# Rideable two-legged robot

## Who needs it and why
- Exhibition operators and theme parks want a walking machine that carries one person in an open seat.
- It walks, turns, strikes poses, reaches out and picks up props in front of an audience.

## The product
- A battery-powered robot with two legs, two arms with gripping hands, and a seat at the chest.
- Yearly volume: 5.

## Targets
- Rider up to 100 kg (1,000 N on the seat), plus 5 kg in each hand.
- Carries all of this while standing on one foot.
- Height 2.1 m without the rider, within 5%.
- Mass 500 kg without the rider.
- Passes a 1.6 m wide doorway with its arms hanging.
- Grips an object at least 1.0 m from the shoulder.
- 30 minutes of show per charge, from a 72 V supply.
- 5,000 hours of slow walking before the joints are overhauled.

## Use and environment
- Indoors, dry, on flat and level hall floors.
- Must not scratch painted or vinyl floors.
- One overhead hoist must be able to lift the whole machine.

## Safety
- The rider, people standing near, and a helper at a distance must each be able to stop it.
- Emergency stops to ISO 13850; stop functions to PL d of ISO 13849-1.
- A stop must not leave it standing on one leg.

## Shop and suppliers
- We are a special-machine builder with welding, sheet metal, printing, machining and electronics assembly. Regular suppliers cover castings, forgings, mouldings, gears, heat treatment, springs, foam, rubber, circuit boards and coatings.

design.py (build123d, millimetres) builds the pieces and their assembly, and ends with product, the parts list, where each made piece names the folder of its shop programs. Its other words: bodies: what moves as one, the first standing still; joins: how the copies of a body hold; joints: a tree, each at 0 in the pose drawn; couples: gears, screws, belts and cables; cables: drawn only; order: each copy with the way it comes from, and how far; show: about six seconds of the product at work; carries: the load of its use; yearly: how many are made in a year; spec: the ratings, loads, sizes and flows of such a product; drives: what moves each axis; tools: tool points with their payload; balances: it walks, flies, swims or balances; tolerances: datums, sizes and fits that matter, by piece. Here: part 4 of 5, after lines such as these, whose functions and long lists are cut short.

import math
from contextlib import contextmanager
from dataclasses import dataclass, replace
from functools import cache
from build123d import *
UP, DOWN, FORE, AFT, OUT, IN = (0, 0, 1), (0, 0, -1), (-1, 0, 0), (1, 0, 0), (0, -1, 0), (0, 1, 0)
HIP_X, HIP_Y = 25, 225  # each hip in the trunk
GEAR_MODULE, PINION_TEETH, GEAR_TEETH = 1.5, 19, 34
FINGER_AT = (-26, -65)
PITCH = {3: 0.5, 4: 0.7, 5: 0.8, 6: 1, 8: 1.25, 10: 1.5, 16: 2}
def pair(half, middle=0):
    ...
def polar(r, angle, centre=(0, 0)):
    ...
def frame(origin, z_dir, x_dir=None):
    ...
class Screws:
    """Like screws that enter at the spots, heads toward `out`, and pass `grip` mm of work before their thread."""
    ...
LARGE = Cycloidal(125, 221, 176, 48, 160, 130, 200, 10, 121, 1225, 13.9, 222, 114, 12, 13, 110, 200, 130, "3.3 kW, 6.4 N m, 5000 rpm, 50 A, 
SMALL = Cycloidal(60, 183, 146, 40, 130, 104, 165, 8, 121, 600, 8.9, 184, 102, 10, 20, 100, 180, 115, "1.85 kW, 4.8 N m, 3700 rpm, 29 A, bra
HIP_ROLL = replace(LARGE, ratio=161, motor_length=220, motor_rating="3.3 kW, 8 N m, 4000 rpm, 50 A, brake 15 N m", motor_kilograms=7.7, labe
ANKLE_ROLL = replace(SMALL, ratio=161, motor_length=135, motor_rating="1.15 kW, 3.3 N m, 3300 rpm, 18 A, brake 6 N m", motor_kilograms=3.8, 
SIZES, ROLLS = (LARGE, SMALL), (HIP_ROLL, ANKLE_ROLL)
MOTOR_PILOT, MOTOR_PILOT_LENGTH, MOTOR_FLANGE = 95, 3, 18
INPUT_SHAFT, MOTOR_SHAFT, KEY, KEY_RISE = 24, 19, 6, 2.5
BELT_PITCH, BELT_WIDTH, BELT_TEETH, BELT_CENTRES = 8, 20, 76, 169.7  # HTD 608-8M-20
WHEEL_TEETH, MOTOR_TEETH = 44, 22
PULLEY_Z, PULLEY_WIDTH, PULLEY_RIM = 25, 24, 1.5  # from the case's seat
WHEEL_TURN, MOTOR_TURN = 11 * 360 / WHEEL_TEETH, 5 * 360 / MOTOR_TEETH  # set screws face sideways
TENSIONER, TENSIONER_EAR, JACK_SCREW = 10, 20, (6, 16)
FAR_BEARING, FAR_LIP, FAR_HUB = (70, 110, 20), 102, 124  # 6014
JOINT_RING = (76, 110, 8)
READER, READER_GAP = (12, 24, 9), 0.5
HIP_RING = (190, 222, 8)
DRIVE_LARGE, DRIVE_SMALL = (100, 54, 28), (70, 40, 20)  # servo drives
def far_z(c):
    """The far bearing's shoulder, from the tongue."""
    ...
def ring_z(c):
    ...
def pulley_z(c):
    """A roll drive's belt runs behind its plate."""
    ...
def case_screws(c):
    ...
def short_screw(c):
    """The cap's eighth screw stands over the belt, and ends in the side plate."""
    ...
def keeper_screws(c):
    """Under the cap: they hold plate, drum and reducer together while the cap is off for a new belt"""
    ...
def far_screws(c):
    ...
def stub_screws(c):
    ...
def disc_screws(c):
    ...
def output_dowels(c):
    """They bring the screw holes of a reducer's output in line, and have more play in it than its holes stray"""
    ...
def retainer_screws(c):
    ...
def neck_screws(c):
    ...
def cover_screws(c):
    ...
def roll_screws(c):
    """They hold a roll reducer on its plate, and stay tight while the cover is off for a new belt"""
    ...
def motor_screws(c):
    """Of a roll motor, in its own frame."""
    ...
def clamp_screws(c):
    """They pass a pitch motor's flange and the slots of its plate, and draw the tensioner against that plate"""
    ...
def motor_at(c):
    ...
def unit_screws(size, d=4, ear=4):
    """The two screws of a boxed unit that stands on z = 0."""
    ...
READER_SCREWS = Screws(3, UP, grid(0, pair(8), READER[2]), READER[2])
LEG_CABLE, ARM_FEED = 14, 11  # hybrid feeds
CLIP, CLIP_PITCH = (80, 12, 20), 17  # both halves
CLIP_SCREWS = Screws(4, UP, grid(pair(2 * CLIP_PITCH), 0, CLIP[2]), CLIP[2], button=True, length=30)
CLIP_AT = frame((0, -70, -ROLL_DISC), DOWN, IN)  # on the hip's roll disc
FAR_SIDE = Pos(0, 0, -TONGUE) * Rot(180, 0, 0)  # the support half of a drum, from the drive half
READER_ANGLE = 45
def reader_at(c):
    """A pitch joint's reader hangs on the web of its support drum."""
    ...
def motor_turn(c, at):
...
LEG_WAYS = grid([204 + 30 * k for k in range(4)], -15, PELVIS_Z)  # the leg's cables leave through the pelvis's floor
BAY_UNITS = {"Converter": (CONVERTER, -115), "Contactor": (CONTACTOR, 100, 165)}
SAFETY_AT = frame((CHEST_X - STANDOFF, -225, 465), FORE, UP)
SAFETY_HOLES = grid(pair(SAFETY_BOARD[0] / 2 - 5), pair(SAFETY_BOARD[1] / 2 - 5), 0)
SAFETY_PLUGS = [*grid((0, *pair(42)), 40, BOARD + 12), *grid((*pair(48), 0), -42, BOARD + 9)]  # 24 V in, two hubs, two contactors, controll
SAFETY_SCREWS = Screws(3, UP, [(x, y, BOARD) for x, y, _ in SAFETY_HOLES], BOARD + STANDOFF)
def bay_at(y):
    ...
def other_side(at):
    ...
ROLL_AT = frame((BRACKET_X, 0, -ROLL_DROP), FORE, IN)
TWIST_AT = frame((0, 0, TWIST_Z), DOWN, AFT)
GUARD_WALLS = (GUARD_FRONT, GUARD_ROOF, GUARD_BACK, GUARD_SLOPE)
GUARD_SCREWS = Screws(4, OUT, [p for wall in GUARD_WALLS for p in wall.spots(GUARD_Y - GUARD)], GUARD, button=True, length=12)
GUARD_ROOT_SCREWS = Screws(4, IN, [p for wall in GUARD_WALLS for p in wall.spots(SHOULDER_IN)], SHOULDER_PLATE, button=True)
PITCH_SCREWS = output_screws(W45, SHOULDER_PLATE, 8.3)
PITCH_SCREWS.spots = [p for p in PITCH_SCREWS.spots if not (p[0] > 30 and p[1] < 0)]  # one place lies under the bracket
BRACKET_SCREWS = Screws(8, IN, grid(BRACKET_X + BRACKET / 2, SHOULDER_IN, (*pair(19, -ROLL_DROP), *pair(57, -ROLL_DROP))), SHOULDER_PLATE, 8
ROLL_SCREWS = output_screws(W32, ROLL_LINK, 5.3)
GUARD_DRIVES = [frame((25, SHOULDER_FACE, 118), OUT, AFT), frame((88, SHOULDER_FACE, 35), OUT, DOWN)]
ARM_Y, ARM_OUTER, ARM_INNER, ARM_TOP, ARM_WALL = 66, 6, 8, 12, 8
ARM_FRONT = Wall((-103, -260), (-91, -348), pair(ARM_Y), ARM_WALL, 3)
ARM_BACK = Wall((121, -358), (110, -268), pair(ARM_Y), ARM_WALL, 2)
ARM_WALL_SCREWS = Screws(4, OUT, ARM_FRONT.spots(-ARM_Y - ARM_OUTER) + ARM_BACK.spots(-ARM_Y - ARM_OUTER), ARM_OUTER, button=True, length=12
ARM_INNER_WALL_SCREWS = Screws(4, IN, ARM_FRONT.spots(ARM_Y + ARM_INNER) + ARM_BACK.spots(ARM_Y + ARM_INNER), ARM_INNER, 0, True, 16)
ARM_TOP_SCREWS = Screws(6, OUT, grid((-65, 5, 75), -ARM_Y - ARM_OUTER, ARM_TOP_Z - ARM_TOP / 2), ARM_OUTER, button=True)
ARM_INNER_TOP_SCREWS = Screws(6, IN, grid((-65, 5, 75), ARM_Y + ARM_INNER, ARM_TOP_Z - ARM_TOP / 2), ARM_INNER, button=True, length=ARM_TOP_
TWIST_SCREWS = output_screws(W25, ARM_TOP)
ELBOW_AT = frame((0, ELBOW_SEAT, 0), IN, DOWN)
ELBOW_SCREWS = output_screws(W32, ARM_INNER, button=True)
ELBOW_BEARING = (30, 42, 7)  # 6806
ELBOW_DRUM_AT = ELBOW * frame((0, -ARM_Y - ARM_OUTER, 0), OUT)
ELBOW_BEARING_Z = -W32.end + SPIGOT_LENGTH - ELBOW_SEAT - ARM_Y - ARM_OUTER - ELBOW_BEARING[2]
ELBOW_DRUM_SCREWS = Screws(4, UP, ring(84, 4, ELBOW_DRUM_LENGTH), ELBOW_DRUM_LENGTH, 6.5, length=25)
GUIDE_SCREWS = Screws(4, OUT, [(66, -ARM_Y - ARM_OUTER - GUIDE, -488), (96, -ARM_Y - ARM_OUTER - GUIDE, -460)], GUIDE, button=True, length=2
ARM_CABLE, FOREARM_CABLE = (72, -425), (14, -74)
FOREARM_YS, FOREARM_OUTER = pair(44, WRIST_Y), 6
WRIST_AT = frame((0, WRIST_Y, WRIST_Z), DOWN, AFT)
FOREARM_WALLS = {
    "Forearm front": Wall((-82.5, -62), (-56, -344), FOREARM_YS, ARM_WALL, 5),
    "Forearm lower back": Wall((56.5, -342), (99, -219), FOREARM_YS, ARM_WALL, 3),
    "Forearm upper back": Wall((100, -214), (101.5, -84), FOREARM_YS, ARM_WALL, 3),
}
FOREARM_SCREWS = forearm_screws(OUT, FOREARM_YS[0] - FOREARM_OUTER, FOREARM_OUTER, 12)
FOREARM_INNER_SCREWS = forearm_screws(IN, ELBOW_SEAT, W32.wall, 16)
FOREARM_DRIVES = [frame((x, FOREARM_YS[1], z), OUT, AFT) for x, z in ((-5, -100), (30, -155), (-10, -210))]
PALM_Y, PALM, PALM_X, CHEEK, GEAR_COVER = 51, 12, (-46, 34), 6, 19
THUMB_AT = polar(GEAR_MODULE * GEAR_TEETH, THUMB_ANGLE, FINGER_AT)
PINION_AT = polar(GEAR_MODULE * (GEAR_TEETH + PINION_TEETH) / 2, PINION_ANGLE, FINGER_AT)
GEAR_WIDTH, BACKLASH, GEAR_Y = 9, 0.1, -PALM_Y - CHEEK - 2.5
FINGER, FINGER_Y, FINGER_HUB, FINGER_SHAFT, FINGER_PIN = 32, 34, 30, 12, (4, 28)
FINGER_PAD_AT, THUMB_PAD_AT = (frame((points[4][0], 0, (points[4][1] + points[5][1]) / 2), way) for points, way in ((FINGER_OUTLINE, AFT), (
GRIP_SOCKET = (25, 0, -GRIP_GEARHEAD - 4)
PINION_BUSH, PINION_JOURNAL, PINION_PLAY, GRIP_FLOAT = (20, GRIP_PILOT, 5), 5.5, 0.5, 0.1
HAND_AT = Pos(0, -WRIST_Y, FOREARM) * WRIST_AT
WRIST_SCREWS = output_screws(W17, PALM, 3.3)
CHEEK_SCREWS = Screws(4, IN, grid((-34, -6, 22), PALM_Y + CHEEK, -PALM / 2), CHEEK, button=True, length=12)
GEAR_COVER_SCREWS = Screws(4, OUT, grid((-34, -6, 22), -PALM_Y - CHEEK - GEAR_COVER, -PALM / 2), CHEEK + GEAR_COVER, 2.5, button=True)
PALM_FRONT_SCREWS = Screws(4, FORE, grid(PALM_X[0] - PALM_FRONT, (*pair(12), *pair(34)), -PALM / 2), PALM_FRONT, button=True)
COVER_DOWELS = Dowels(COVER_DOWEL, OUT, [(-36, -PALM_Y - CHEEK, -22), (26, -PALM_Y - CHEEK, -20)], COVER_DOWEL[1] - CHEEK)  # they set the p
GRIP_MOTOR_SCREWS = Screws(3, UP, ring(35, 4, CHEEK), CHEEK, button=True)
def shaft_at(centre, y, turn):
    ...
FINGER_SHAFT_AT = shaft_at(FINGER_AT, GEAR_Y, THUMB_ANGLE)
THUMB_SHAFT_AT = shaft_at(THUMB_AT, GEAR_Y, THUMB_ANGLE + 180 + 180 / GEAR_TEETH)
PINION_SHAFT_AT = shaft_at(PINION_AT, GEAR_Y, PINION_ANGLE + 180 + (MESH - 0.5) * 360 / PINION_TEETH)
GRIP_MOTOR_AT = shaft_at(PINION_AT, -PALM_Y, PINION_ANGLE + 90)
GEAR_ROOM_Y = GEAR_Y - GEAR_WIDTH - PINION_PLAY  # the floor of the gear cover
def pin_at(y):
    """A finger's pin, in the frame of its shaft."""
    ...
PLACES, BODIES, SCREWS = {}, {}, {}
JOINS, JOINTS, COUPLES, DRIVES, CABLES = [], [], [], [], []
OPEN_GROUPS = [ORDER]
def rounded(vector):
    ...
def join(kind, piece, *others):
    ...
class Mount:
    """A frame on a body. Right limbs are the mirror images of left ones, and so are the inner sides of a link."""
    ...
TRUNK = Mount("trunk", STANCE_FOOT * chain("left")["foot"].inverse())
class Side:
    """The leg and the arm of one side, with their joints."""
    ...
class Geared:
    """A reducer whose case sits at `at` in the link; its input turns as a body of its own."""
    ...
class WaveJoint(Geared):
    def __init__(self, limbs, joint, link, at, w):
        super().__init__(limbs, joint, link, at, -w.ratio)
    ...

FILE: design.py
class BeltJoint(Geared):
    def __init__(self, limbs, joint, link, at, c):
        super().__init__(limbs, joint, link, at, c.ratio)
        self.c, self.at, self.motor = c, at, self.case * motor_at(c)
        self.shaft = self.motor.on(f"{self.name} motor")
        self.far = self.case * FAR_SIDE
        self.motor.hinge(self.shaft.body, self.shaft.body)

    def pulley(self, shaft, name, turn, diameter, screw):
        at = shaft * Pos(0, 0, pulley_z(self.c)) * Rot(0, 0, turn)
        copy = at.put(name, UP, 60)
        (at * frame((diameter / 2 + KEY_RISE + screw, 0, PULLEY_WIDTH / 2), AFT)).put(f"Set screw M5x{screw}", UP, 45)
        return copy

    def put_motor(self):
        c = self.c
        turn = motor_turn(c, self.at)
        parts = self.motor.step([(self.motor * Rot(0, 0, turn)).add(f"{c.label} motor"), (self.shaft * Rot(0, 0, MOTOR_TURN)).add(f"{c.label} motor shaft")], DOWN)
        if c in ROLLS:
            self.motor.screw(motor_screws(c))
        else:
            self.motor.fix(f"{c.label} tensioner", UP, clamp_screws(c))
        self.pinion = self.pulley(self.shaft, "Motor pulley", MOTOR_TURN, MOTOR_SHAFT, SET_SCREWS[0])
        self.limbs.drive(self.joint, parts, *LEG_TORQUES[self.joint])

    def put_reducer(self, way):
        self.input *= Rot(0, 0, WHEEL_TURN)
        self.reducer(f"{self.c.label} reducer", way)
        self.wheel = self.pulley(self.input * Pos(0, 0, self.c.flange), "Reducer pulley", 0, INPUT_SHAFT, SET_SCREWS[1])

    def put_belt(self):
        belt = (self.case * Pos(0, 0, self.c.flange + pulley_z(self.c))).add("Belt")
        # With the motor slid in, the belt is hooked between the small pulley's flanges and pushed onto the plain wheel from the side.
        # It is set to 280 N a run, at which a run rings at 160 Hz: it goes slack at 560 N of pull, and the brake pulls 536.
        OPEN_GROUPS[-1].append({"put": [belt], "in_place": "wound"})
        COUPLES.append({"follows": self.shaft.body, "drive": self.input.body, "between": [self.pinion, self.wheel], "belt": belt})

    def roll_drive(self, cover):
        """Reducer, motor and belt on an upright plate. The motor is drawn out by a spring balance, and its screws get their torque before the cover goes on."""
        self.put_reducer(DOWN)
        self.case.screw(roll_screws(self.c))
        self.put_motor()
        self.put_belt()
        self.case.fix(cover, UP, cover_screws(self.c))
        (self.case * roll_drive_at(self.c)).unit("Large drive", DRIVE_LARGE)

    def core(self, tongue):
        """Reducer on one face of a tongue; stub axle, encoder, support drum and bearing on the other."""
        c, far, stub = self.c, self.far, self.output * FAR_SIDE
        self.output.dowel(output_dowels(c), tongue)
        self.put_reducer(UP)
        axle = stub.put(f"{c.label} stub axle")
        self.output.screw(stub_screws(c))
        join("glue", axle, (stub * Pos(0, 0, ring_z(c))).put("Joint ring"))
        with far.group(f"{self.name} support", UP):
            far.put(f"{c.label} support drum")
            (self.case * READERS[self.joint] * reader_at(c)).fix("Reader", UP, READER_SCREWS)
        self.bearing("Far bearing", (stub.body, axle), far * Pos(0, 0, far_z(c)), UP)
        (stub * Pos(0, 0, far_z(c) + FAR_BEARING[2])).put("Bearing retainer")
        stub.screw(retainer_screws(c))

    def close_far(self):
        self.far.fix(f"{self.c.label} bearing cap", UP, far_screws(self.c))

    def put_drum(self):
        self.case.put(f"{self.c.label} drive drum")
        self.put_belt()

    def close(self):
        """Only with the drum shut does the jack screw tension the belt; the motor's screws then get their torque through the inner plate.

        A new belt goes in through the cap's opening and the drum's window, with both side plates on.
        """
        self.case.screw(keeper_screws(self.c))
        self.case.fix(f"{self.c.label} drum cap", UP, case_screws(self.c), short_screw(self.c))
        (self.motor * jack_at(self.at, MOTOR_PILOT / 2 + JACK_SCREW[1])).put("Set screw M{}x{}".format(*JACK_SCREW), UP, 45)


# Rated and peak N m: the motor's torque through belt and reducer at 80%, or what the reducer bears. Hip roll and ankle turn at a mean of under 5 rpm in
# walking, at which their reducers last 6000 hours with 1700 and 830; the motors of hip roll, ankle pitch and ankle roll hold 2060, 930 and 850 for good. On one
# foot, with the rider, the hip roll holds 1640, the knee 910, the ankle roll 820, and the ankle pitch 700 with the weight over the sole's middle.
LEG_TORQUES = {"hip roll": (1700, 3000), "hip pitch": (1200, 2400), "knee": (1200, 2400), "ankle pitch": (830, 1500), "ankle roll": (830, 1500)}
SET_SCREWS = (10, 16)
READERS = {joint: FAR_SIDE * Rot(0, 0, way * READER_ANGLE) for joint, way in (("hip pitch", 1), ("knee", -1), ("ankle pitch", -1))}  # leads go forward
SIDES = Side("left"), Side("right")


def panel_switch(at, panel, name="Stop button", head="head"):
    at.step([at.add(name), at.add(f"{name} {head}")], UP, 30)
    (at * Pos(0, 0, -panel - 6)).put(f"{name} nut", DOWN, 30)
    at.put(f"{name} contacts", DOWN, 30)


def build_trunk():
    TRUNK.put("Pelvis")
    TRUNK.step([(limbs.trunk * Pos(*spot)).add("Leg grommet") for limbs in SIDES for spot in LEG_WAYS], DOWN, 20)
    (TRUNK * INERTIAL_AT).unit("Inertial unit", INERTIAL)
    (TRUNK * BUS_AT).unit("Bus block", BUS)
    for limbs in SIDES:
        limbs.yaw = WaveJoint(limbs, "hip yaw", "trunk", Pos(HIP_X, -HIP_Y, 0) * YAW_AT, W45)
        limbs.yaw.build("Yaw spacer", DOWN, YAW_UNIT_SCREWS)
        (limbs.trunk * HUB_AT).unit("Limb hub", HUB)
    for limbs in SIDES:
        with limbs.trunk.group(f"{limbs.name} side", OUT):
            limbs.trunk.put("trunk side")
            limbs.pitch = WaveJoint(limbs, "shoulder pitch", "trunk", SHOULDER_SEAT, W45)
            limbs.pitch.build("Shoulder spacer")
        limbs.trunk.screw(PELVIS_SCREWS)
    with TRUNK.group("shelf", AFT):
        TRUNK.put("Shelf")
        TRUNK.step([(TRUNK * Pos(*spot)).add("Leg grommet") for spot in SHELF_WAYS], UP, 20)
        (TRUNK * BATTERY_AT).unit("Battery", BATTERY, 8, 6)
        (TRUNK * BATTERY_AT * FUSE_AT).unit("Main fuse", FUSE)
        for limbs in SIDES:
            (limbs.trunk * YAW_DRIVE_AT).unit("Small drive", DRIVE_SMALL)
    with TRUNK.group("top", UP):
        TRUNK.put("Trunk top")
        (TRUNK * RESISTOR_AT).unit("Braking resistor", RESISTOR)
    for limbs in SIDES:
        limbs.trunk.screw(SHELF_SCREWS, TOP_SCREWS)
    with TRUNK.group("chest", FORE):
        chest = TRUNK.put("Chest plate")
        TRUNK.step([(TRUNK * frame(spot, AFT)).add("Leg grommet") for spot in CHEST_WAYS], FORE, 20)
        TRUNK.put("Edge guard", FORE, 20)
        for name, (size, *ys) in BAY_UNITS.items():
            for y in ys:
                (TRUNK * bay_at(y)).unit(name, size)
        board = TRUNK * SAFETY_AT
        board.step([(board * Pos(x, y, -STANDOFF)).add("Board spacer") for x, y, _ in SAFETY_HOLES], UP, 20)
        board.fix("Safety board", UP, SAFETY_SCREWS, travel=30)
        (TRUNK * COMPUTER_AT).unit("Computer", COMPUTER)
        (TRUNK * CONTROLLER_AT).unit("Safety controller", CONTROLLER)
        pan = TRUNK.fix("Seat pan", FORE, PAN_REAR_SCREWS)
        for limbs in SIDES:
            (limbs.trunk * SHOULDER_DRIVE_AT).unit("Small drive", DRIVE_SMALL)
            limbs.wall = limbs.trunk.fix("seat wall", FORE, WALL_SCREWS, PAN_SCREWS, travel=400)
    TRUNK.screw(CHEST_SCREWS)
    station = TRUNK * STATION_AT
    station.fix("Stop station", UP, STATION_SCREWS, travel=30)
    with station.group("stop", UP, 60):
        station.put("Stop station lid")
        panel_switch(station * Pos(0, 0, STATION[2]), STATION_WALL)
    station.screw(STATION_LID_SCREWS)
    for limbs in SIDES:
        join("glue", limbs.wall, limbs.trunk.fix("Seat skin", OUT, SKIN_SCREWS))
        limbs.trunk.put("Bay post", FORE)
        limbs.trunk.put("bay side", OUT)
        (limbs.trunk * SLANT_AT).screw(SLANT_SCREWS)
        limbs.trunk.screw(BAY_SIDE_SCREWS)
    TRUNK.screw(POST_FOOT_SCREWS)
    with TRUNK.group("bay front", FORE):
        TRUNK.put("Bay front")
        with TRUNK.group("hatch", FORE):
            TRUNK.put("Hatch")
            panel_switch(TRUNK * STOP_AT, PANEL)
        TRUNK.screw(HATCH_SCREWS)
        for at in HATCH_BARS:
            (TRUNK * at).fix("Hatch bar", UP, HATCH_BAR_SCREWS)
    TRUNK.screw(BAY_SCREWS)
    TRUNK.fix("Seat strut", FORE, STRUT_SCREWS, PROP_SCREWS)
    join("glue", pan, TRUNK.put("Seat cushion", UP, 500))  # both cushions lie on self-adhesive hook-and-loop tape, and pull off
    join("glue", chest, TRUNK.put("Backrest", UP, 500))
    with TRUNK.group("back", AFT):
        TRUNK.put("Back cover")
        panel_switch(TRUNK * REAR_STOP_AT, COVER)
        panel_switch(TRUNK * RESET_AT, COVER, "Reset button")
        panel_switch(TRUNK * KEY_SWITCH_AT, COVER, "Key switch", "lock")
        (TRUNK * RADIO_AT).unit("Stop radio", RADIO)
        (TRUNK * CHARGING_AT).put("Charging socket", UP, 40)
        (TRUNK * CHARGING_AT * Pos(0, 0, -COVER - 6)).put("Charging socket nut", DOWN, 40)
    TRUNK.screw(BACK_SCREWS)


def build_foot(limbs, pitch):
    """The ankle's cross with the roll drive and the foot."""
    ankle, foot = limbs["ankle"], limbs["foot"]
    limbs.ankle_roll = roll = BeltJoint(limbs, "ankle roll", "foot", HEEL_AT, ANKLE_ROLL)
    toe, axle_at = foot * TOE_AT, ankle * ROLL_AXIS * TOE_AT
    tongue = ankle.put("Ankle tongue")
    roll.output.dowel(output_dowels(SMALL), roll.output.fix("Small roll disc", UP, neck_screws(SMALL)))
    axle = axle_at.fix("Toe axle", UP, TOE_AXLE_SCREWS)
    with foot.group("heel drive", AFT):
        foot.put("Rear upright")
        roll.roll_drive("Small belt cover")
    roll.output.screw(disc_screws(SMALL))
    (foot * AMPLIFIER_AT).unit("Load amplifier", AMPLIFIER)
    foot.put("Front upright", FORE)
    with foot.group("sole", DOWN):
        sole = foot.put("Sole")
        for pins in (FRONT_SOLE_DOWELS, REAR_SOLE_DOWELS):
            foot.dowel(pins, sole)
    foot.screw(REAR_SOLE_SCREWS, FRONT_SOLE_SCREWS)
    roll.bearing("Toe bearing", (ankle.body, axle), toe * Pos(0, 0, TOE_BEARING_Z), UP)
    toe.put("Toe drum")
    (axle_at * Pos(0, 0, TOE_FLOOR + 1)).put("Toe ring")
    (axle_at * Pos(0, 0, TOE_FLOOR + 1 + TOE_RING[2])).put("Toe washer")
    axle_at.screw(TOE_RING_SCREW)
    (toe * TOE_READER_AT).fix("Reader", UP, READER_SCREWS)
    toe.fix("Toe cap", UP, TOE_SCREWS)
    for end in (foot * at for at in FOOT_ENDS):
        join("glue", sole, *end.step([(end * Pos(LOAD_CELL_AT[0], y)).add("Load cell") for y in pair(LOAD_CELL_AT[1])], DOWN, 20))
        shoe = end.fix("Shoe", DOWN, SHOE_SCREWS)
        join("glue", shoe, *end.step([(end * frame((0, 0, -SHOE - PAD / 2), way)).add("Sole pad") for way in (IN, OUT)], DOWN, 20))
    pitch.core(tongue)


def put_guard(link, name, screws, at):
    link.step([(link * at).add(name)], OUT)
    link.screw(guard_screws(screws, at))


def build_leg(limbs):
    """All that hangs on the hip's yoke."""
    yoke, hip, thigh, shank = (limbs[link] for link in ("yoke", "hip", "thigh", "shank"))
    limbs.hip_roll = roll = BeltJoint(limbs, "hip roll", "yoke", HIP_ROLL_AT, HIP_ROLL)
    limbs.hip = pitch = BeltJoint(limbs, "hip pitch", "thigh", HIP_AT, LARGE)
    limbs.knee = knee = BeltJoint(limbs, "knee", "thigh", KNEE_AT, LARGE)
    limbs.ankle = ankle = BeltJoint(limbs, "ankle pitch", "shank", ANKLE_AT, SMALL)

    limbs.yoke_back = yoke.put("Yoke back")
    with yoke.group("reader", FORE):
        yoke.put("Reader post")
        (yoke * ROLL_READER_AT).fix("Reader", UP, READER_SCREWS)
    yoke.screw(POST_SCREWS)
    roll.roll_drive("Large belt cover")
    with hip.group("cross", FORE):
        tongue = hip.put("Hip tongue")
        hub = roll.output.fix("Large roll disc", UP, neck_screws(LARGE))
        roll.output.dowel(output_dowels(LARGE), hub)
        join("glue", hub, (roll.output * Pos(0, 0, -HIP_RING[2])).put("Hip ring"))
    roll.output.screw(disc_screws(LARGE))
    clip = roll.output * CLIP_AT
    clip.put("Clip", UP, 30)
    (clip * Pos(0, 0, CLIP[2]) * Rot(180, 0, 0)).put("Clip", DOWN, 30)  # it shuts over the cables
    clip.screw(CLIP_SCREWS)
    pitch.core(tongue)

    with thigh.group("frame", IN, 130):
        thigh.other.dowel(RAIL_DOWELS, thigh.other.put("Inner thigh plate"))
        thigh.other.fix("Thigh rail", FORE, RAIL_SCREWS)
        thigh.put("Thigh back", OUT)
        thigh.step([(thigh * Pos(0, 0, z - BAR_Z[1])).add("Thigh bar") for z in BAR_Z], OUT)
        thigh.other.screw(THIGH_BACK_SCREWS, BAR_SCREWS)
    pitch.close_far()
    with shank.group("knee", OUT):
        top = shank.put("shank top")
        for face in (shank, shank.other):
            face.dowel(SHANK_DOWELS, top)
        tongue = shank.fix("Knee tongue", UP, KNEE_TAB_SCREWS)
        with shank.group("motor plate", DOWN):
            shank.put("Shank motor plate")
            ankle.put_motor()
            (shank * SHANK_DRIVE_AT).unit("Large drive", DRIVE_LARGE)
        shank.screw(SHANK_MOTOR_SCREWS)
        put_guard(shank, "Shank guard", SHANK_GUARD_SCREWS, SHANK_GUARD_AT)
        knee.core(tongue)
    knee.close_far()
    with thigh.group("motor plate", OUT):
        thigh.put("Thigh motor plate")
        for joint in (pitch, knee):
            joint.put_motor()
        for at in THIGH_DRIVES:
            (thigh * at).unit("Large drive", DRIVE_LARGE)
    thigh.screw(EAR_SCREWS, SPINE_SCREWS)
    for joint in (pitch, knee):
        joint.put_drum()
    for at in THIGH_GUARDS:
        put_guard(thigh, "Thigh guard", THIGH_GUARD_SCREWS, at)
    with thigh.group("outer side", OUT):
        thigh.dowel(RAIL_DOWELS, thigh.put("Thigh plate"))
        thigh.fix("Thigh rail", FORE, RAIL_SCREWS)
    thigh.screw(THIGH_BACK_SCREWS, BAR_SCREWS)
    for joint in (pitch, knee):
        joint.close()
    thigh.fix("Thigh cover", FORE, THIGH_COVER_SCREWS)

    shank.other.fix("inner shank plate", OUT, SHANK_TOP_SCREWS, travel=60)
    with shank.group("foot", OUT, 400):
        build_foot(limbs, ankle)
    ankle.close_far()
    ankle.put_drum()
    shank.fix("shank plate", OUT, SHANK_TOP_SCREWS)
    ankle.close()
    with shank.group("front", FORE):
        shank.put("Shank front")
        for face in (shank, shank.other):
            face.fix("Shank bar", UP, SHANK_BAR_SCREWS)
    shank.screw(SHANK_FRONT_SCREWS)


def hang_leg(limbs):
    yoke, output = limbs["yoke"], limbs.yaw.output
    inner, outer = yoke * YAW_RING_AT, limbs.trunk * Pos(HIP_X, -HIP_Y, 0) * YAW_OUTER_AT
    with output.group("coupler", UP):
        output.dowel(YAW_PINS, output.put("Yaw coupler"))
    output.screw(YAW_SCREWS)
    yoke.step([inner.add("Yaw bearing inner ring"), outer.add("Yaw bearing outer ring")], DOWN)
    outer.screw(YAW_OUTER_SCREWS)
    with yoke.group("top", DOWN):
        top = yoke.put("Yoke top")
        for face in (yoke, yoke.other):
            face.dowel(GUSSET_TOP_DOWELS, top)
            face.fix("Yoke gusset", OUT, GUSSET_TOP_SCREWS)
    inner.screw(YAW_INNER_SCREWS)
    with yoke.group("leg", DOWN):
        build_leg(limbs)
    for face in (yoke, yoke.other):
        face.dowel(GUSSET_BACK_DOWELS, limbs.yoke_back)
        face.screw(GUSSET_BACK_SCREWS)

def build_hand(limbs):
    hand, fingers = limbs["hand"], limbs["fingers"]
    thumb, pinion = hand.on(f"{limbs.name} thumb"), hand.on(f"{limbs.name} grip motor")
    hand.put("Palm", DOWN)
    (hand * HAND_AT).screw(WRIST_SCREWS)
    hand.fix("Palm front", FORE, PALM_FRONT_SCREWS)

    def put_cheek(face, name):
        plate = face.put(name)
        join("press", plate, *face.step([(face * shaft_at(centre, -PALM_Y - CHEEK, 0)).add("Bush") for centre in (FINGER_AT, THUMB_AT)], OUT, 20))
        return plate

    with hand.group("drive", OUT):
        plate = put_cheek(hand, "Cheek")
        hand.dowel(COVER_DOWELS, plate)
        join("press", plate, (hand * shaft_at(PINION_AT, GEAR_Y + 2 * PINION_PLAY + PINION_BUSH[2], 0)).put("Pinion bush", UP, 20))
        motor_place = hand * GRIP_MOTOR_AT
        motor = motor_place.step([motor_place.add("Grip motor"), (pinion * PINION_SHAFT_AT).add("Grip motor shaft")], DOWN)
        motor_place.screw(GRIP_MOTOR_SCREWS)
        gears = [(pinion * PINION_SHAFT_AT).put("Pinion")]
        for body, at, name, ys, pad in ((fingers, FINGER_SHAFT_AT, "Finger", pair(FINGER_Y), FINGER_PAD_AT), (thumb, THUMB_SHAFT_AT, "Thumb", (0,), THUMB_PAD_AT)):
            gears.append((body * at).put("Gear shaft"))
            for y in ys:
                digit_copy = (body * Pos(0, y, 0)).put(name, IN)
                join("press", (body * at * pin_at(y)).put("Finger pin", DOWN, 50), digit_copy)  # with retaining compound
                join("glue", digit_copy, (body * Pos(0, y, 0) * pad).put("Finger pad", UP, 10))
    with hand.group("gear cover", OUT):
        join("press", hand.put("gear cover"), (hand * shaft_at(PINION_AT, GEAR_ROOM_Y, 0)).put("Pinion bush", DOWN, 20))
    hand.screw(GEAR_COVER_SCREWS)
    with hand.group("inner cheek", IN):
        put_cheek(hand.other, "Inner cheek")
    hand.screw(CHEEK_SCREWS)
    for body, centre, ratio, gear_copy in ((pinion, PINION_AT, -GEAR_TEETH / PINION_TEETH, gears[0]), (thumb, THUMB_AT, -1, gears[2])):
        (hand * Pos(centre[0], 0, centre[1])).hinge(body.body, body.body, IN)
        COUPLES.append({"follows": body.body, "drive": f"{limbs.name} grip", "ratio": ratio, "between": [gear_copy, gears[1]]})
    limbs.drive("grip", motor, 34, 42)


def grommet(link, centre, y):
    (link * frame((centre[0], y, centre[1]), OUT)).put("Grommet", UP, 15)


def build_forearm(limbs):
    forearm = limbs["forearm"]
    limbs.elbow = WaveJoint(limbs, "elbow", "forearm", ELBOW_AT, W32)
    limbs.wrist = WaveJoint(limbs, "wrist", "forearm", WRIST_AT, W17)
    forearm.put("Forearm inner plate")
    limbs.elbow.build()
    for at in FOREARM_DRIVES:
        (forearm * at).unit("Small drive", DRIVE_SMALL)
    with forearm.group("wrist", OUT):
        forearm.put("Forearm end")
        limbs.wrist.build()
    for name, wall in FOREARM_WALLS.items():
        (forearm * wall.at).put(name, OUT)
    forearm.screw(FOREARM_INNER_SCREWS)
    forearm.fix("Forearm outer plate", OUT, FOREARM_SCREWS)
    grommet(forearm, FOREARM_CABLE, FOREARM_YS[0])
    build_hand(limbs)


def build_arm(limbs):
    shoulder, root, arm = (limbs[link] for link in ("shoulder", "arm root", "upper arm"))
    limbs.roll = WaveJoint(limbs, "shoulder roll", "shoulder", ROLL_AT, W32)
    limbs.twist = WaveJoint(limbs, "arm twist", "arm root", TWIST_AT, W25)
    with shoulder.group("frame", OUT):
        shoulder.put("shoulder plate")
        shoulder.fix("Roll bracket", OUT, BRACKET_SCREWS)
        limbs.roll.build()
        for at in GUARD_DRIVES:
            (shoulder * at).unit("Small drive", DRIVE_SMALL)
        for name, wall in zip(("Guard front", "Guard wall", "Guard wall", "Guard slope"), GUARD_WALLS):
            (shoulder * wall.at).put(name, OUT)
        shoulder.screw(GUARD_ROOT_SCREWS)
    limbs.pitch.output.screw(PITCH_SCREWS)
    root.put("Roll link", FORE)
    limbs.roll.output.screw(ROLL_SCREWS)
    with arm.group("arm", AFT):
        limbs.twist.build()
        limbs.twist.case.dowel(CLUSTER_DOWELS, f"Motor housing 25-{len(PLACES['Motor housing 25'])}")
        arm.put("Arm top", DOWN)
        limbs.twist.output.screw(TWIST_SCREWS)
        arm.fix("Arm inner plate", IN, ARM_INNER_TOP_SCREWS)
        for name, wall in (("Arm front", ARM_FRONT), ("Arm back", ARM_BACK)):
            (arm * wall.at).put(name, OUT)
        arm.screw(ARM_INNER_WALL_SCREWS)
        with limbs["forearm"].group("forearm", OUT):
            build_forearm(limbs)
        limbs.elbow.output.screw(ELBOW_SCREWS)
        drum = arm * ELBOW_DRUM_AT
        cap = f"Motor cap 32-{len(PLACES['Motor cap 32'])}"
        arm.put("Arm outer plate", OUT)
        limbs.elbow.bearing("Elbow bearing", (limbs["forearm"].body, cap), drum * Pos(0, 0, ELBOW_BEARING_Z), UP)
        drum.fix("Elbow drum", UP, ELBOW_DRUM_SCREWS)
        arm.screw(ARM_TOP_SCREWS, ARM_WALL_SCREWS)  # once the bearing has centred the plate
        arm.fix("Cable guide", OUT, GUIDE_SCREWS)
        grommet(arm, ARM_CABLE, -ARM_Y)
    limbs.twist.case.screw(CLUSTER_SCREWS)
    shoulder.fix("Guard plate", OUT, GUARD_SCREWS)


build_trunk()
for limbs in SIDES:
    hang_leg(limbs)
    build_arm(limbs)

# ---------------------------------------------------------------- cables

# Each run is tied to adhesive mounts on its link, and leads are potted where they leave a drum or housing. Mounts, potting and plugs aren't drawn

BEND = (3.4, 12)  # least and greatest radius, in diameters


@dataclass
class End:
    """Where a cable is plugged in: it leaves the point along `out`, and runs straight for a while."""

    at: Location
    point: tuple
    out: tuple
    straight: float = 0

    def corners(self, d):
        start = Vector(self.point)
        return [(self.at * Pos(p)).position for p in (start, start + Vector(self.out) * (self.straight + BEND[0] * d))]


@dataclass
class Loop:
    """A free length of cable that stands out `way` from a link: enough for the far end of its joint's range."""

    length: float
    link: Mount
    way: tuple

    def crown(self, before, after):
        a, b = Vector(before[1]), Vector(after[1])
        rise = 0.85 * math.sqrt(self.length**2 - (b - a).length ** 2) / 2
        return [self.link.body, rounded((a + b) / 2 + Vector(self.link.way(self.way)).normalized() * rise), rounded((b - a).normalized())]


def plug(at, size, k, v=0):
    return End(at, socket(size, k, v), UP)


def motor_plug(at, c, k):
    return End(at * motor_at(c) * Rot(0, 0, motor_turn(c, at)), *motor_socket(c, k))


def motor_lead(at, w):
    z = lead_holes(w)[0]
    outside = next((diameter for diameter, end in w.housing if end < z), w.case)
    return End(at, (w.stator / 2 - 2.5, 0, z), AFT, (outside - w.stator) / 2 + 1)


def board_lead(at, w):
    return End(at, (ENCODER_BOARD[1] / 2 - 1, 0, lead_holes(w)[1]), AFT, (w.case - ENCODER_BOARD[1]) / 2)


def reader_lead(at, c, joint):
    x, _, z = reader_at(c).position
    start = x + READER[0] / 2
    return End(at * READERS[joint], (start, 0, z - READER[2] / 2), AFT, c.drum / 2 - start - 3)


def safety_plug(k):
    return End(SAFETY_AT, SAFETY_PLUGS[k], UP)


def stop_plug(at, way):
    return End(at, (0, way * 19, 8 - STOP_DEPTH), (0, way, 0))


def leg_way(k, rise=0):
    """An arch from a hub's outlet down through grommet k; that of the first grommet rises over the other three."""
    outlet = End(HUB_AT, socket(HUB, k or len(LEG_WAYS)), UP, rise)
    below = Pos(*LEG_WAYS[k]) * Pos(0, 0, -10)
    return outlet, End(below, (0, 0, 0), UP, rise + (HUB_AT * Pos(outlet.point)).position.Z - below.position.Z)


def main_way(k):
    """The corner between a battery lead's grommets in shelf and chest plate."""
    return (*SHELF_WAYS[k][:2], CHEST_WAYS[k][2])


def past_hip(hip, k, loop=495):
    """From the pelvis to eye k of the clamp on the roll disc, and on to the thigh."""
    ends = [tuple((HIP_ROLL_AT * CLIP_AT * Pos(-k * CLIP_PITCH, y, CLIP[2] / 2)).position) for y in pair(CLIP[1])]
    return Loop(380, hip, (0.5 * k - 1, 0.6, 0)), (hip, *sorted(ends, key=lambda p: -p[2])), Loop(loop, hip, (0.35 + 0.1 * k, 0, -1))


def cell_lead(points):
    (x, y), (x2, y2) = points[:2]
    start = polar(LOAD_CELL[0] / 2, math.degrees(math.atan2(y2 - y, x2 - x)), (x, y))
    return [(FOOT_X + u, v, SOLE_Z - SOLE + LEAD_WAY[1] - 2) for u, v in (start, *points[1:])]


def bends(d, corners):
    """Points and directions along a cable that is laid through the corners, each rounded as widely as there is room."""
    points = []
    for corner in corners:
        points += corner.corners(d)[::-1 if points else 1] if isinstance(corner, End) else [Vector(corner)]
    legs = [b - a for a, b in zip(points, points[1:])]
    tangents = [0, *[math.tan(math.radians(a.get_angle(b)) / 2) for a, b in zip(legs, legs[1:])], 0]
    room = [leg.length / max(a + b, 0.001) for leg, a, b in zip(legs, tangents, tangents[1:])]
    found = [(points[0], legs[0])]
    for k in range(1, len(legs)):
        straight = [c.straight for c, n in ((corners[0], 1), (corners[-1], len(legs) - 1)) if isinstance(c, End) and c.straight and k == n]
        reach = min(tangents[k] * min(room[k - 1], room[k], BEND[1] * d), BEND[0] * d if straight else math.inf)
        found += [(points[k] - legs[k - 1].normalized() * reach, legs[k - 1]), (points[k] + legs[k].normalized() * reach, legs[k])]
    found.append((points[-1], legs[-1]))
    return [(p, way.normalized()) for (p, way), (after, _) in zip(found, [*found[1:], (None, None)]) if after is None or (after - p).length > 0.5]


def cable(d, *runs, finish="black rubber"):
    """A run is a link and the corners in it; from one run to the next, the cable hangs free."""
    laid = [[run] if isinstance(run, Loop) else [[run[0].body, run[0].point(tuple(p)), run[0].way(tuple(way))] for p, way in bends(d, run[1:])] for run in runs]
    points = [point for run in laid for point in run]
    through = [p.crown(points[k - 1], points[k + 1]) if isinstance(p, Loop) else p for k, p in enumerate(points)]
    CABLES.append({"d": d, "finish": finish, "through": through})


def wire_trunk():
    outlet = (BATTERY_AT * FUSE_AT * Pos(FUSE_OUTLET)).position
    # main fuse to second contactor
    cable(13, (TRUNK, tuple(outlet), (outlet.X, MAIN_Y, outlet.Z), main_way(0), (115, 300, 475), (60, 300, 475), (-7, 240, 475), plug(bay_at(165), CONTACTOR, 3)))
    # between the contactors
    cable(13, (TRUNK, plug(bay_at(165), CONTACTOR, 0), plug(bay_at(100), CONTACTOR, 3)))
    # first contactor to bus block
    cable(13, (TRUNK, plug(bay_at(100), CONTACTOR, 0), (-30, -15, 471), plug(BUS_AT, BUS, 3)))
    # battery minus to bus block
    cable(13, (TRUNK, plug(BATTERY_AT, BATTERY, 2), (237, 158, 798), (278, 336, 784), (200, 299, 598), (200, 300, 530), main_way(1), (3, 300, 438), (38, 208, 406), plug(BUS_AT, BUS, 4)))
    # battery's fused outlet to converter
    cable(6, (TRUNK, plug(BATTERY_AT, BATTERY, 1), (108, -66, 775), (120, -59, 488), (28, -63, 480), plug(bay_at(-115), CONVERTER, 3)))
    # 24 V to the safety board
    cable(7, (TRUNK, plug(bay_at(-115), CONVERTER, 0), (25, -159, 440), safety_plug(0)))
    # 24 V to the computer
    cable(5, (TRUNK, plug(bay_at(-115), CONVERTER, 2), (33, -69, 468), (116, -36, 472), (116, -36, 764), (190, -20, 785), plug(COMPUTER_AT, COMPUTER, 0)))
    # front stop button
    cable(4, (TRUNK, stop_plug(STOP_AT, -1), (91, -10, 498), (115, -17, 502), (118, -26, 763), (223, -63, 828), plug(CONTROLLER_AT, CONTROLLER, 1)))
    # rear stop button
    cable(4, (TRUNK, stop_plug(REAR_STOP_AT, 1), (245, -60, 900), plug(CONTROLLER_AT, CONTROLLER, 2)))
    # the rider's stop button
    cable(4, (TRUNK, stop_plug(STATION_AT * Pos(0, 0, STATION[2]), 1), (-25, -295, STATION_Z), (30, STATION_WAY[1], STATION_Z), (125, STATION_WAY[1], STATION_Z), (172, -249, 798), (180, -193, 829), (223, -112, 938), plug(CONTROLLER_AT, CONTROLLER, 5)))
    # the remote stop's receiver
    cable(5, (TRUNK, End(RADIO_AT, (0, 0, -STOP_NECK), DOWN), (270, 0, 940), plug(CONTROLLER_AT, CONTROLLER, 6)))
    # reset button
    cable(4, (TRUNK, stop_plug(RESET_AT, 1), (260, -110, 930), plug(CONTROLLER_AT, CONTROLLER, 3)))
    # stop request to the computer, and its watchdog back
    cable(4, (TRUNK, plug(CONTROLLER_AT, CONTROLLER, 4), (222, -30, 960), plug(COMPUTER_AT, COMPUTER, 4)))
    # the controller's supply, safe outputs and feedback
    cable(7, (TRUNK, plug(CONTROLLER_AT, CONTROLLER, 0), (233, -80, 800), (108, -52, 782), (120, -50, 479), (40, -56, 501), (29, -167, 497), safety_plug(5)))
    # coil and mirror contact of the first contactor
    cable(4, (TRUNK, safety_plug(3), (24, -162, 396), (7, 60, 413), plug(bay_at(100), CONTACTOR, 1)))
    # coil and mirror contact of the second contactor
    cable(4, (TRUNK, safety_plug(4), (42, -158, 535), (23, 130, 520), plug(bay_at(165), CONTACTOR, 2)))
    # braking resistor
    cable(7, (TRUNK, plug(RESISTOR_AT, RESISTOR, 2), (310, 28, 878), (314, 15, 490), (120, -20, 450), plug(BUS_AT, BUS, 2)))
    # key switch and charging socket to the battery's management
    cable(4, (TRUNK, stop_plug(KEY_SWITCH_AT, -1), plug(BATTERY_AT, BATTERY, 0, -3.5)))
    cable(6, (TRUNK, End(CHARGING_AT, (0, 0, -BARREL), DOWN), (213, -195, 799), plug(BATTERY_AT, BATTERY, 0, 3.5)))
    # inertial unit
    cable(4, (TRUNK, plug(INERTIAL_AT, INERTIAL, 0), (137, 15, 449), (117, 10, 514), (117, 10, 770), (180, 16, 790), (182, 10, 886), plug(COMPUTER_AT, COMPUTER, 3)))
    # both 24 V rails and safe torque off to the left and the right hub
    cable(7, (TRUNK, safety_plug(1), (36, -120, 402), (44, -62, 414), (120, -37, 397), (170, -43, 390), plug(HUB_AT, HUB, 7)))
    cable(7, (TRUNK, safety_plug(2), (45, -140, 515), (54, -45, 509), (143, 25, 411), (170, 39, 395), plug(other_side(HUB_AT), HUB, 2)))


def wire_hub(trunk):
    # 72 V, plus and minus
    cable(11, (trunk, plug(BUS_AT, BUS, 0), (89, -51, 397), (133, -67, 407), plug(HUB_AT, HUB, 6)))
    cable(11, (trunk, plug(BUS_AT, BUS, 1), (100, -33, 410), plug(HUB_AT, HUB, 5)))
    # EtherCAT
    cable(5, (trunk, plug(COMPUTER_AT, COMPUTER, 1, 3.5), (315, -33, 761), (310, -46, 499), (256, -52, 470), (252, -54, 420), plug(HUB_AT, HUB, 8)))


def wire_leg(trunk, yoke, hip, thigh, shank, ankle, foot):
    # hub to yaw drive
    cable(ARM_FEED, (trunk, plug(HUB_AT, HUB, 0), plug(YAW_DRIVE_AT, DRIVE_SMALL, 3)))
    # yaw motor
    cable(5, (trunk, motor_lead(Pos(HIP_X, -HIP_Y, 0) * YAW_AT, W45), (153, -120, 449), plug(YAW_DRIVE_AT, DRIVE_SMALL, 0)))
    # yaw encoders and brake
    cable(4, (trunk, board_lead(Pos(HIP_X, -HIP_Y, 0) * YAW_AT, W45), (175, -115, 468), plug(YAW_DRIVE_AT, DRIVE_SMALL, 2)))
    # hip roll feed, with a bow for the yaw
    cable(LEG_CABLE, (trunk, *leg_way(3)),
          Loop(375, yoke, AFT),
          (yoke, (357, 152, 21), (363, 131, -13), (442, 80, 13), plug(HIP_ROLL_AT * roll_drive_at(HIP_ROLL), DRIVE_LARGE, 0)))
    # hip roll motor
    cable(10, (yoke, plug(HIP_ROLL_AT * roll_drive_at(HIP_ROLL), DRIVE_LARGE, 2), (423, 50, 156), (385, 69, 189), (270, 70, 190), (200, 82, 177), motor_plug(HIP_ROLL_AT, HIP_ROLL, 0)))
    # its encoder and brake
    cable(5, (yoke, plug(HIP_ROLL_AT * roll_drive_at(HIP_ROLL), DRIVE_LARGE, 1, -3.5), (406, -51, 150), (385, -69, 187), (250, -69, 187), motor_plug(HIP_ROLL_AT, HIP_ROLL, 1)))
    # hip roll reader
    cable(4, (yoke, plug(HIP_ROLL_AT * roll_drive_at(HIP_ROLL), DRIVE_LARGE, 1, 3.5), (406, 47, 19), (375, 37, -114), End(ROLL_READER_AT, (0, -READER[1] / 2, READER[2] / 2), OUT)))
    # hip pitch feed, with a bow for yaw and roll, and a loop that the thigh takes up as it swings forward
    cable(LEG_CABLE, (trunk, *leg_way(1)), *past_hip(hip, 0),
          (thigh, (19, 62, -235), (-14, 60, -235), (-37, 56, -235), plug(THIGH_DRIVES[0], DRIVE_LARGE, 3)))
    # knee feed
    cable(LEG_CABLE, (trunk, *leg_way(2)), *past_hip(hip, 1),
          (thigh, (4, 87, -235), (-12, 86, -235), (-85, 67, -237), plug(THIGH_DRIVES[1], DRIVE_LARGE, 0)))
    # hip pitch motor
    cable(10, (thigh, plug(THIGH_DRIVES[0], DRIVE_LARGE, 1), motor_plug(HIP_AT, LARGE, 0)))
    # its encoder and brake
    cable(5, (thigh, plug(THIGH_DRIVES[0], DRIVE_LARGE, 2), (-100, 60, -186), (-104, 82, -172), motor_plug(HIP_AT, LARGE, 1)))
    # hip pitch reader
    cable(4, (thigh, plug(THIGH_DRIVES[0], DRIVE_LARGE, 0), (-92, 60, -145), (-84, 93, -125), reader_lead(HIP_AT, LARGE, "hip pitch")))
    # knee motor
    cable(10, (thigh, plug(THIGH_DRIVES[1], DRIVE_LARGE, 2), motor_plug(KNEE_AT, LARGE, 0)))
    # its encoder and brake
    cable(5, (thigh, plug(THIGH_DRIVES[1], DRIVE_LARGE, 1), (-100, 60, -284), (-104, 82, -298), motor_plug(KNEE_AT, LARGE, 1)))
    # knee reader
    cable(4, (thigh, plug(THIGH_DRIVES[1], DRIVE_LARGE, 3), (-92, 60, -325), (-84, 93, -345), reader_lead(KNEE_AT, LARGE, "knee")))
    # ankle feed, across the back of the thigh and past the knee, with a loop that the straight leg takes up
    cable(LEG_CABLE, (trunk, *leg_way(0, 25)), *past_hip(hip, -1, 650),
          (thigh, (132, 30, -293), (84, 16, -275), (119, -51, -251), (133, -57, -246)),
          Loop(490, shank, AFT),
          (shank, (118, 40, -175), (92, 40, -192), (9, 56, -160), (-33, 40, -173), plug(SHANK_DRIVE_AT, DRIVE_LARGE, 0)))
    # ankle pitch motor
    cable(8, (shank, plug(SHANK_DRIVE_AT, DRIVE_LARGE, 2), motor_plug(ANKLE_AT, SMALL, 0)))
    # its encoder and brake
    cable(5, (shank, plug(SHANK_DRIVE_AT, DRIVE_LARGE, 3, 3.5), (-88, 45, -246), (-95, 70, -233), motor_plug(ANKLE_AT, SMALL, 1)))
    # ankle pitch reader
    cable(4, (shank, plug(SHANK_DRIVE_AT, DRIVE_LARGE, 3, -3.5), (-88, 40, -262), (-88, 81, -295), reader_lead(ANKLE_AT, SMALL, "ankle pitch")))
    # on to the ankle roll, with a loop that the shank takes up as it leans forward
    cable(LEG_CABLE, (shank, plug(SHANK_DRIVE_AT, DRIVE_LARGE, 1), (-48, 57, -185), (-22, 70, -164), (80, 80, -168), (90, 82, -243), (98, 80, -270)),
          Loop(340, ankle, (-0.1, 0.1, -1)),
          (foot, (253, 96, 96), (285, 98, 124), (433, 88, 115), plug(HEEL_AT * roll_drive_at(ANKLE_ROLL), DRIVE_LARGE, 3)))
    # ankle roll motor
    cable(8, (foot, plug(HEEL_AT * roll_drive_at(ANKLE_ROLL), DRIVE_LARGE, 2), (410, 69, 119), (330, 75, 145), motor_plug(HEEL_AT, ANKLE_ROLL, 0)))
    # its encoder and brake
    cable(5, (foot, plug(HEEL_AT * roll_drive_at(ANKLE_ROLL), DRIVE_LARGE, 1, -3.5), (398, -55, 140), (330, -65, 154), motor_plug(HEEL_AT, ANKLE_ROLL, 1)))
    # ankle roll reader
    cable(4, (foot, plug(HEEL_AT * roll_drive_at(ANKLE_ROLL), DRIVE_LARGE, 1, 3.5), (398, -4, 10), (368, -10, -104), (334, -78, -108), (280, -76, -108), (200, -72, -115), (-55, -83, -113), (-102, -85, -113), (-141, -57, -111), End(TOE_AT, (-TOE_RING[1] / 2 - READER[0] - READER_GAP, 0, TOE_FLOOR + 5), FORE, 14)))
    # 24 V and EtherCAT to the load cells' amplifier
    cable(4, (foot, plug(HEEL_AT * roll_drive_at(ANKLE_ROLL), DRIVE_LARGE, 0), plug(AMPLIFIER_AT, AMPLIFIER, 2)))
    # the load cells' leads lie in the sole's grooves, and come up behind the heel
    for half in (foot, foot.other):
        cable(2.5, (half, *cell_lead(LEAD_WAYS[0]), plug(AMPLIFIER_AT, AMPLIFIER, 0)))
        cable(2.5, (half, *cell_lead([*LEAD_WAYS[1], (70, 2), (285, 2)]), plug(AMPLIFIER_AT, AMPLIFIER, 1)))


def wire_arm(trunk, shoulder, root, arm, forearm, hand):
    # hub to shoulder drive
    cable(ARM_FEED, (trunk, plug(HUB_AT, HUB, 9), (316, -57, 455), (316, -103, 822), (217, -114, 810), plug(SHOULDER_DRIVE_AT, DRIVE_SMALL, 0)))
    # shoulder pitch motor
    cable(5, (trunk, motor_lead(SHOULDER_SEAT, W45), (181, -200, 803), plug(SHOULDER_DRIVE_AT, DRIVE_SMALL, 1)))
    # its encoders and brake
    cable(4, (trunk, board_lead(SHOULDER_SEAT, W45), (190, -190, 804), plug(SHOULDER_DRIVE_AT, DRIVE_SMALL, 2)))
    # arm trunk through the shoulder
    cable(ARM_FEED, (trunk, plug(SHOULDER_DRIVE_AT, DRIVE_SMALL, 3), (212, -137, 880), (212, -300, 880)),
          (shoulder, (0, 159, 0), (0, 60, 0), plug(GUARD_DRIVES[0], DRIVE_SMALL, 0)))
    # roll drive to twist drive
    cable(ARM_FEED, (shoulder, plug(GUARD_DRIVES[0], DRIVE_SMALL, 3), plug(GUARD_DRIVES[1], DRIVE_SMALL, 0)))
    # shoulder roll motor
    cable(5, (shoulder, motor_lead(ROLL_AT, W32), (23, 72, 0), plug(GUARD_DRIVES[0], DRIVE_SMALL, 1)))
    # its encoders and brake
    cable(4, (shoulder, board_lead(ROLL_AT, W32), (47, 75, 0), plug(GUARD_DRIVES[0], DRIVE_SMALL, 2)))
    # arm trunk through the twist joint and past the elbow, with a loop that the bent arm takes up
    cable(ARM_FEED, (shoulder, plug(GUARD_DRIVES[1], DRIVE_SMALL, 3), (104, 31, -20), (103, 13, -47)),
          (root, (102, -10, -132), (93, -6, -164), (-1, 0, -158), (-1, 0, -194), (0, 0, -249)),
          (arm, (0, 0, -284), (0, 0, -316), (8, -23, -374), (75, -9, -420), (71, -101, -428), (89, -125, -431)),
          Loop(230, arm, (0.7, -0.6, -0.35)),
          (forearm, (63, -106, -74), (15, -86, -67), (14, -48, -77), plug(FOREARM_DRIVES[0], DRIVE_SMALL, 3)))
    # twist motor
    cable(5, (shoulder, plug(GUARD_DRIVES[1], DRIVE_SMALL, 1), (108, 40, -6), (114, 0, -35), (114, 0, -60)),
          (root, (114, 0, -140), (114, 0, -180), (86, 0, -215), motor_lead(TWIST_AT, W25)))
    # its encoders and brake
    cable(4, (shoulder, plug(GUARD_DRIVES[1], DRIVE_SMALL, 2), (79, 58, 8), (95, 25, -35), (95, 21, -59)),
          Loop(100, root, IN),
          (root, (88, 11, -140), (80, 9, -163), board_lead(TWIST_AT, W25)))
    # elbow drive to wrist drive
    cable(ARM_FEED, (forearm, plug(FOREARM_DRIVES[0], DRIVE_SMALL, 0), plug(FOREARM_DRIVES[1], DRIVE_SMALL, 2)))
    # wrist drive to grip drive
    cable(ARM_FEED, (forearm, plug(FOREARM_DRIVES[1], DRIVE_SMALL, 3), plug(FOREARM_DRIVES[2], DRIVE_SMALL, 0)))
    # elbow motor
    cable(5, (forearm, motor_lead(ELBOW_AT, W32), (1, -12, -78), plug(FOREARM_DRIVES[0], DRIVE_SMALL, 1)))
    # its encoders and brake
    cable(4, (forearm, board_lead(ELBOW_AT, W32), (2, -45, -92), plug(FOREARM_DRIVES[0], DRIVE_SMALL, 2)))
    # wrist motor
    cable(5, (forearm, plug(FOREARM_DRIVES[1], DRIVE_SMALL, 0), (34, -20, -200), (51, -18, -270), motor_lead(WRIST_AT, W17)))
    # its encoders and brake
    cable(4, (forearm, plug(FOREARM_DRIVES[1], DRIVE_SMALL, 1), (34, -28, -200), (55, -14, -245), board_lead(WRIST_AT, W17)))
    # grip motor, encoder and brake
    cable(5, (forearm, plug(FOREARM_DRIVES[2], DRIVE_SMALL, 2), (0, -13, -240), (0, -13, -330)),
          (hand, (0, 0, 15), (0, 0, -5), (0, 0, -24), End(GRIP_MOTOR_AT, GRIP_SOCKET, UP)))


wire_trunk()
for limbs in SIDES:
    links = list(limbs.links.values())
    wire_hub(links[0])
    wire_leg(*links[:7])
    wire_arm(links[0], *links[7:12])

# ---------------------------------------------------------------- what the pieces are

STRONG, PLAIN, SHEET, STEEL = "aluminium 7075-T6", "aluminium 6061-T6", "aluminium 5052-H32", "alloy steel 42CrMo4"
BRIGHT, BLACK = "aluminium", "black anodised"
WAVES = (W45, W32, W25, W17)

MADE = {
    (PLAIN, BRIGHT): [
        "Pelvis", "Left trunk side", "Right trunk side", "Yaw spacer", "Motor hub", "Shelf", "Trunk top", "Chest plate", "Shoulder spacer", "Seat pan", "Left seat wall", "Right seat wall", "Bay post", "Hatch bar",
        "Reader post", "Large drum cap", "Large bearing cap", "Thigh rail", "Thigh bar", "Thigh motor plate", "Shank motor plate", "Shank bar", "Toe drum", "Toe cap", "Front upright", "Sole",
        "Guard front", "Arm top", "Elbow drum", "Cable guide", "Forearm end", "Palm", "Palm front", "Cheek", "Inner cheek", "Left gear cover", "Right gear cover", "Finger", "Thumb",
        *[f"{c.label} {name}" for c in SIZES for name in ("drive drum", "support drum", "belt cover")],
        *[f"{name} {w.size}" for w in WAVES for name in ("Motor housing", "Tube collar", "Motor cap")], *[f"Cable tube {w.size}" for w in WAVES if w not in FEED_WAVES]],
    (STRONG, BRIGHT): ["Yoke top", "Yoke back", "Yoke gusset", "Rear upright", "Left shoulder plate", "Right shoulder plate", "Roll bracket", "Roll link",
                       "Yaw coupler", "Output hub", *[f"Rotor shaft {w.size}" for w in WAVES], *[f"{c.label} {name}" for c in SIZES for name in ("stub axle", "roll disc", "tensioner")]],
    (STRONG, BLACK): ["Hip tongue", "Knee tongue", "Ankle tongue", "Thigh plate", "Inner thigh plate", "Left shank plate", "Right shank plate", "Left inner shank plate",
                      "Right inner shank plate", "Left shank top", "Right shank top"],
    (PLAIN, BLACK): [
        "Thigh back", "Shank front", "Small drum cap", "Small bearing cap", "Guard plate", "Guard wall", "Guard slope", "Arm outer plate", "Arm inner plate", "Arm front", "Arm back",
        "Forearm outer plate", "Forearm inner plate", *FOREARM_WALLS],
    (PLAIN, "#b8322a anodised"): ["Seat strut"],
    (SHEET, BLACK): ["Seat skin", "Bay front", "Hatch", "Left bay side", "Right bay side", "Thigh guard", "Shank guard"],
    (SHEET, BRIGHT): ["Back cover"],
    (SHEET, "#5d6a66 paint"): ["Thigh cover"],
    (STEEL, "blackened steel"): ["Toe axle"],
    ("case-hardening steel 16MnCr5", "steel"): ["Gear shaft", "Pinion"],
    ("stainless steel 304", "steel"): ["Bearing retainer", *[f"Cable tube {w.size}" for w in FEED_WAVES]],
    ("wear steel 450 HB", "blackened steel"): ["Shoe"],
    ("foam", "black rubber"): ["Seat cushion", "Backrest"],
    ("rubber NBR", "black rubber"): ["Sole pad", "Finger pad"],
    ("FR4", "green"): ["Encoder board", "Safety board"],
}
PIECES = {name: {"folder": name.lower().replace(" ", "_"), "material": material, "finish": finish} for (material, finish), names in MADE.items() for name in names}


def buy(name, bought, grams, finish="steel", material="steel", threads=(), **words):
    PIECES[name] = {"bought": bought, "material": material, "finish": finish, "grams": round(grams, 1), **words}
    if threads:
        PIECES[name]["threads"] = list(threads)


def thread(d, pitch, start, end, male=False):
    return [{"male": male, "d": d, "pitch": pitch, "from": list(start), "to": list(end)}]


for c in (*SIZES, *ROLLS):
    reducer = f"cycloidal reducer size {c.size}, {c.ratio} to 1, {c.rated} N m at 15 rpm, with main bearings, seals and two pin holes in its output"
    buy(f"{c.label} reducer case", reducer, 440 * c.kilograms, "blackened steel" if c.size == SMALL.size else "steel", threads=reducer_threads(c).threads())
    buy(f"{c.label} reducer output", reducer, 560 * c.kilograms - 340, threads=stub_screws(c).threads())
    buy(f"{c.label} reducer input", reducer, 340)
    motor = f"brushless servo motor 72 V, {c.motor_rating} at 24 V, with absolute encoder"
    buy(f"{c.label} motor", motor, 1000 * c.motor_kilograms - 360, "black paint", threads=motor_screws(c).threads() if c in ROLLS else ())
    buy(f"{c.label} motor shaft", motor, 360)
for w in WAVES:
    series = "high-torque hollow unit" if w in HIGH_TORQUE else "hollow unit"
    reducer = f"strain wave reducer, {series} {w.size}, {w.ratio} to 1, {w.rated} N m, with crossed roller bearing, input shaft bearings and seals"
    motor = f"frameless torque motor {w.stator} x {w.stack}, 72 V, {w.motor_rating}"
    brake = f"spring-applied brake {w.brake[2]} N m, 24 V, bore {JOURNAL} with a flat"
    buy(f"Wave reducer {w.size} case", reducer, w.grams[0])
    buy(f"Wave reducer {w.size} output", reducer, w.grams[1], threads=output_threads(w).threads())
    buy(f"Wave reducer {w.size} input", reducer, w.grams[2], threads=hub_screws(w).threads())
    buy(f"Stator {w.size}", motor, w.motor_grams[0], "copper", "laminated silicon steel")
    buy(f"Rotor {w.size}", motor, w.motor_grams[1], "nickel")
    buy(f"Brake {w.size}", brake, w.brake[0] ** 2 * w.brake[1] / 260, "blackened steel")
    buy(f"Brake disc {w.size}", brake, w.brake[0] / 2.5)
buy("Magnet ring", f"magnetic nonius ring {MAGNET_RING[0]} x {MAGNET_RING[1]}, axial, {POLE_PAIRS} and {POLE_PAIRS - 1} pole pairs, poles of {POLE}", 5, "black plastic")
SLEWING = "crossed roller bearing XSU 08 0168, {} x {} x {}, sealed, with mounting holes".format(*YAW_RING)
buy("Yaw bearing inner ring", SLEWING, 1550, threads=YAW_INNER_SCREWS.threads())
buy("Yaw bearing outer ring", SLEWING, 1750)
for name, size, grams in (("Joint ring", JOINT_RING, 110), ("Hip ring", HIP_RING, 230), ("Toe ring", TOE_RING, 40)):
    buy(name, f"magnetic encoder ring {size[0]} x {size[1]} x {size[2]}, 19 bit absolute", grams, "black plastic", PLAIN)
for name, kind, size, grams in (("Far bearing", "ball bearing 6014", FAR_BEARING, 600), ("Toe bearing", "spherical roller bearing BS2-2205", TOE_BEARING, 220),
                                ("Elbow bearing", "ball bearing 6806", ELBOW_BEARING, 26), ("Thin bearing", "ball bearing 6704", THIN_BEARING, 6)):
    for race in ("inner", "outer"):
        buy(f"{name} {race} ring", f"{kind}-2RS, {size[0]} x {size[1]} x {size[2]}", grams / 2)
for name, teeth, shaft, grams in (("Motor pulley", MOTOR_TEETH, MOTOR_SHAFT, 125), ("Reducer pulley", WHEEL_TEETH, INPUT_SHAFT, 570)):
    ends = [(r, 0, PULLEY_WIDTH / 2) for r in (pitch_radius(teeth) - 4, shaft / 2 + KEY_RISE + 0.3)]
    buy(name, f"timing pulley HTD 8M, {teeth} teeth, 20 wide, {'two' if teeth == MOTOR_TEETH else 'no'} flanges, bore {shaft} with keyway", grams, BRIGHT, PLAIN, thread(5, PITCH[5], *ends))
SWITCHGEAR = ("Contactor", "Main fuse", "Bus block")  # copper conductors in a plastic housing
for name, bought, grams, finish in (
    ("Large drive", "servo drive 72 V, 50 A, 100 A peak, EtherCAT, two-channel safe torque off, brake output with varistor", 260, "black paint"),
    ("Small drive", "servo drive 72 V, 15 A, 40 A peak, EtherCAT, two-channel safe torque off, brake output with varistor", 90, "black paint"),
    ("Battery", "lithium battery pack 72 V, 45 Ah, 250 A, 500 A for 10 s, in a metal case with ears, with protection, thermistors and a charging input", 20000, "black paint"),
    ("Computer", "fanless computer 24 V 45 W, EtherCAT master with two ports, with radio", 1400, "black paint"),
    ("Converter", "DC converter 72 V to 24 V, 720 W", 700, "black paint"),
    ("Contactor", "DC contactor 96 V, 350 A, 24 V coil, with mirror contact and precharge", 430, "black plastic"),
    ("Main fuse", "fuse 250 A, 125 V, in a covered holder for a battery terminal", 160, "red plastic"),
    ("Bus block", "distribution block, two poles, 250 A, with fused outlets", 350, "red plastic"),
    ("Limb hub", "EtherCAT junction and distribution module, six fused hybrid outlets: 72 V 200 A in all, two 24 V rails, two safe torque off channels", 750, "black paint"),
    ("Safety controller", "safety controller 24 V, PL e, pulse-tested inputs, monitored reset and feedback, six timed safe outputs of 2 A", 300, "yellow plastic"),
    ("Stop radio", "safety radio receiver 24 V, PL d, two outputs, built-in aerial, with a hand-held stop transmitter", 220, "yellow plastic"),
    ("Load amplifier", "amplifier for four load cells, 24 V, EtherCAT", 80, "black paint"),
    ("Braking resistor", "braking resistor 2 ohm, 400 W, with chopper and thermal cut-out", 650, BRIGHT),
    ("Inertial unit", "inertial measuring unit, six axes, 24 V", 70, "black paint"),
    ("Reader", "reading head for a magnetic encoder ring, 5 V, BiSS", 8, "black plastic"),
):
    buy(name, bought, grams, finish, "copper" if name in SWITCHGEAR else "PA6" if "plastic" in finish else PLAIN)
PIECES["Battery"]["threads"] = Screws(4, UP, [tuple(at.position) for at in unit_screws(FUSE).places(0, FUSE_AT)], 4, length=unit_screws(FUSE).length).threads()
buy("Load cell", "button load cell 10 kN, full bridge, 5 V", 32)
STOP = "emergency stop switch for a 22 mm hole, latching mushroom of 40, 2 NC, 24 V 3 A"
SWITCH = "key switch for a 22 mm hole, off and on, 1 NO, 24 V 3 A"
RESET = "push button for a 22 mm hole, 1 NO, 24 V 3 A"
GRIP = "planetary gear motor 72 V 70 W, 285 to 1, 20 N m, 25 N m peak, with brake and encoder"
for name, bought in (("Stop button", STOP), ("Reset button", RESET), ("Key switch", SWITCH)):
    buy(name, bought, 14, "black plastic", "PA6", thread(STOP_THREAD, 1.5, (0, 0, -STOP_NECK), (0, 0, -2), True))
    buy(f"{name} nut", bought, 4, "grey plastic", "PA6", thread(STOP_THREAD, 1.5, (0, 0, 0), (0, 0, 6)))
    buy(f"{name} contacts", bought, 28, "grey plastic", "PA6")
ENCLOSURE = "enclosure for one 22 mm stop switch, 68 x 68 x 53, with cable gland"
buy("Stop station", ENCLOSURE, 60, "grey plastic", "PC", STATION_LID_SCREWS.threads())
buy("Stop station lid", ENCLOSURE, 18, "yellow plastic", "PC")
buy("Stop button head", STOP, 14, "red plastic", "PA6")
buy("Reset button head", RESET, 2, "blue plastic", "PA6")
buy("Key switch lock", SWITCH, 7, "chrome", "zinc")
CHARGING = "panel socket 22 mm, two shrouded poles, 100 V 20 A"
buy("Charging socket", CHARGING, 20, "black plastic", "PA6", thread(STOP_THREAD, 1.5, (0, 0, -STOP_NECK), (0, 0, -0.5), True))
buy("Charging socket nut", CHARGING, 4, "grey plastic", "PA6", thread(STOP_THREAD, 1.5, (0, 0, 0), (0, 0, 6)))
buy("Grip motor", GRIP, 1100, "black paint", threads=GRIP_MOTOR_SCREWS.threads())
buy("Grip motor shaft", GRIP, 28)
buy("Belt", f"timing belt HTD 8M, {BELT_WIDTH} wide, endless, {BELT_TEETH * BELT_PITCH} long", 58, "black rubber", "rubber", flexible=True)
buy("Clip", "half of a split cable clamp for three cables of 14, for two M4", 7, "black plastic", "PA6")
buy("Grommet", "slit rubber grommet 14, for a hole of 20 in a wall of 6", 2, "black rubber", "rubber")
buy("Leg grommet", "slit rubber grommet 15, for a hole of 24 in a wall of 10", 5, "black rubber", "rubber")
buy("Edge guard", "rubber edge strip for a wall of 12, 510 long", 18, "black rubber", "rubber")
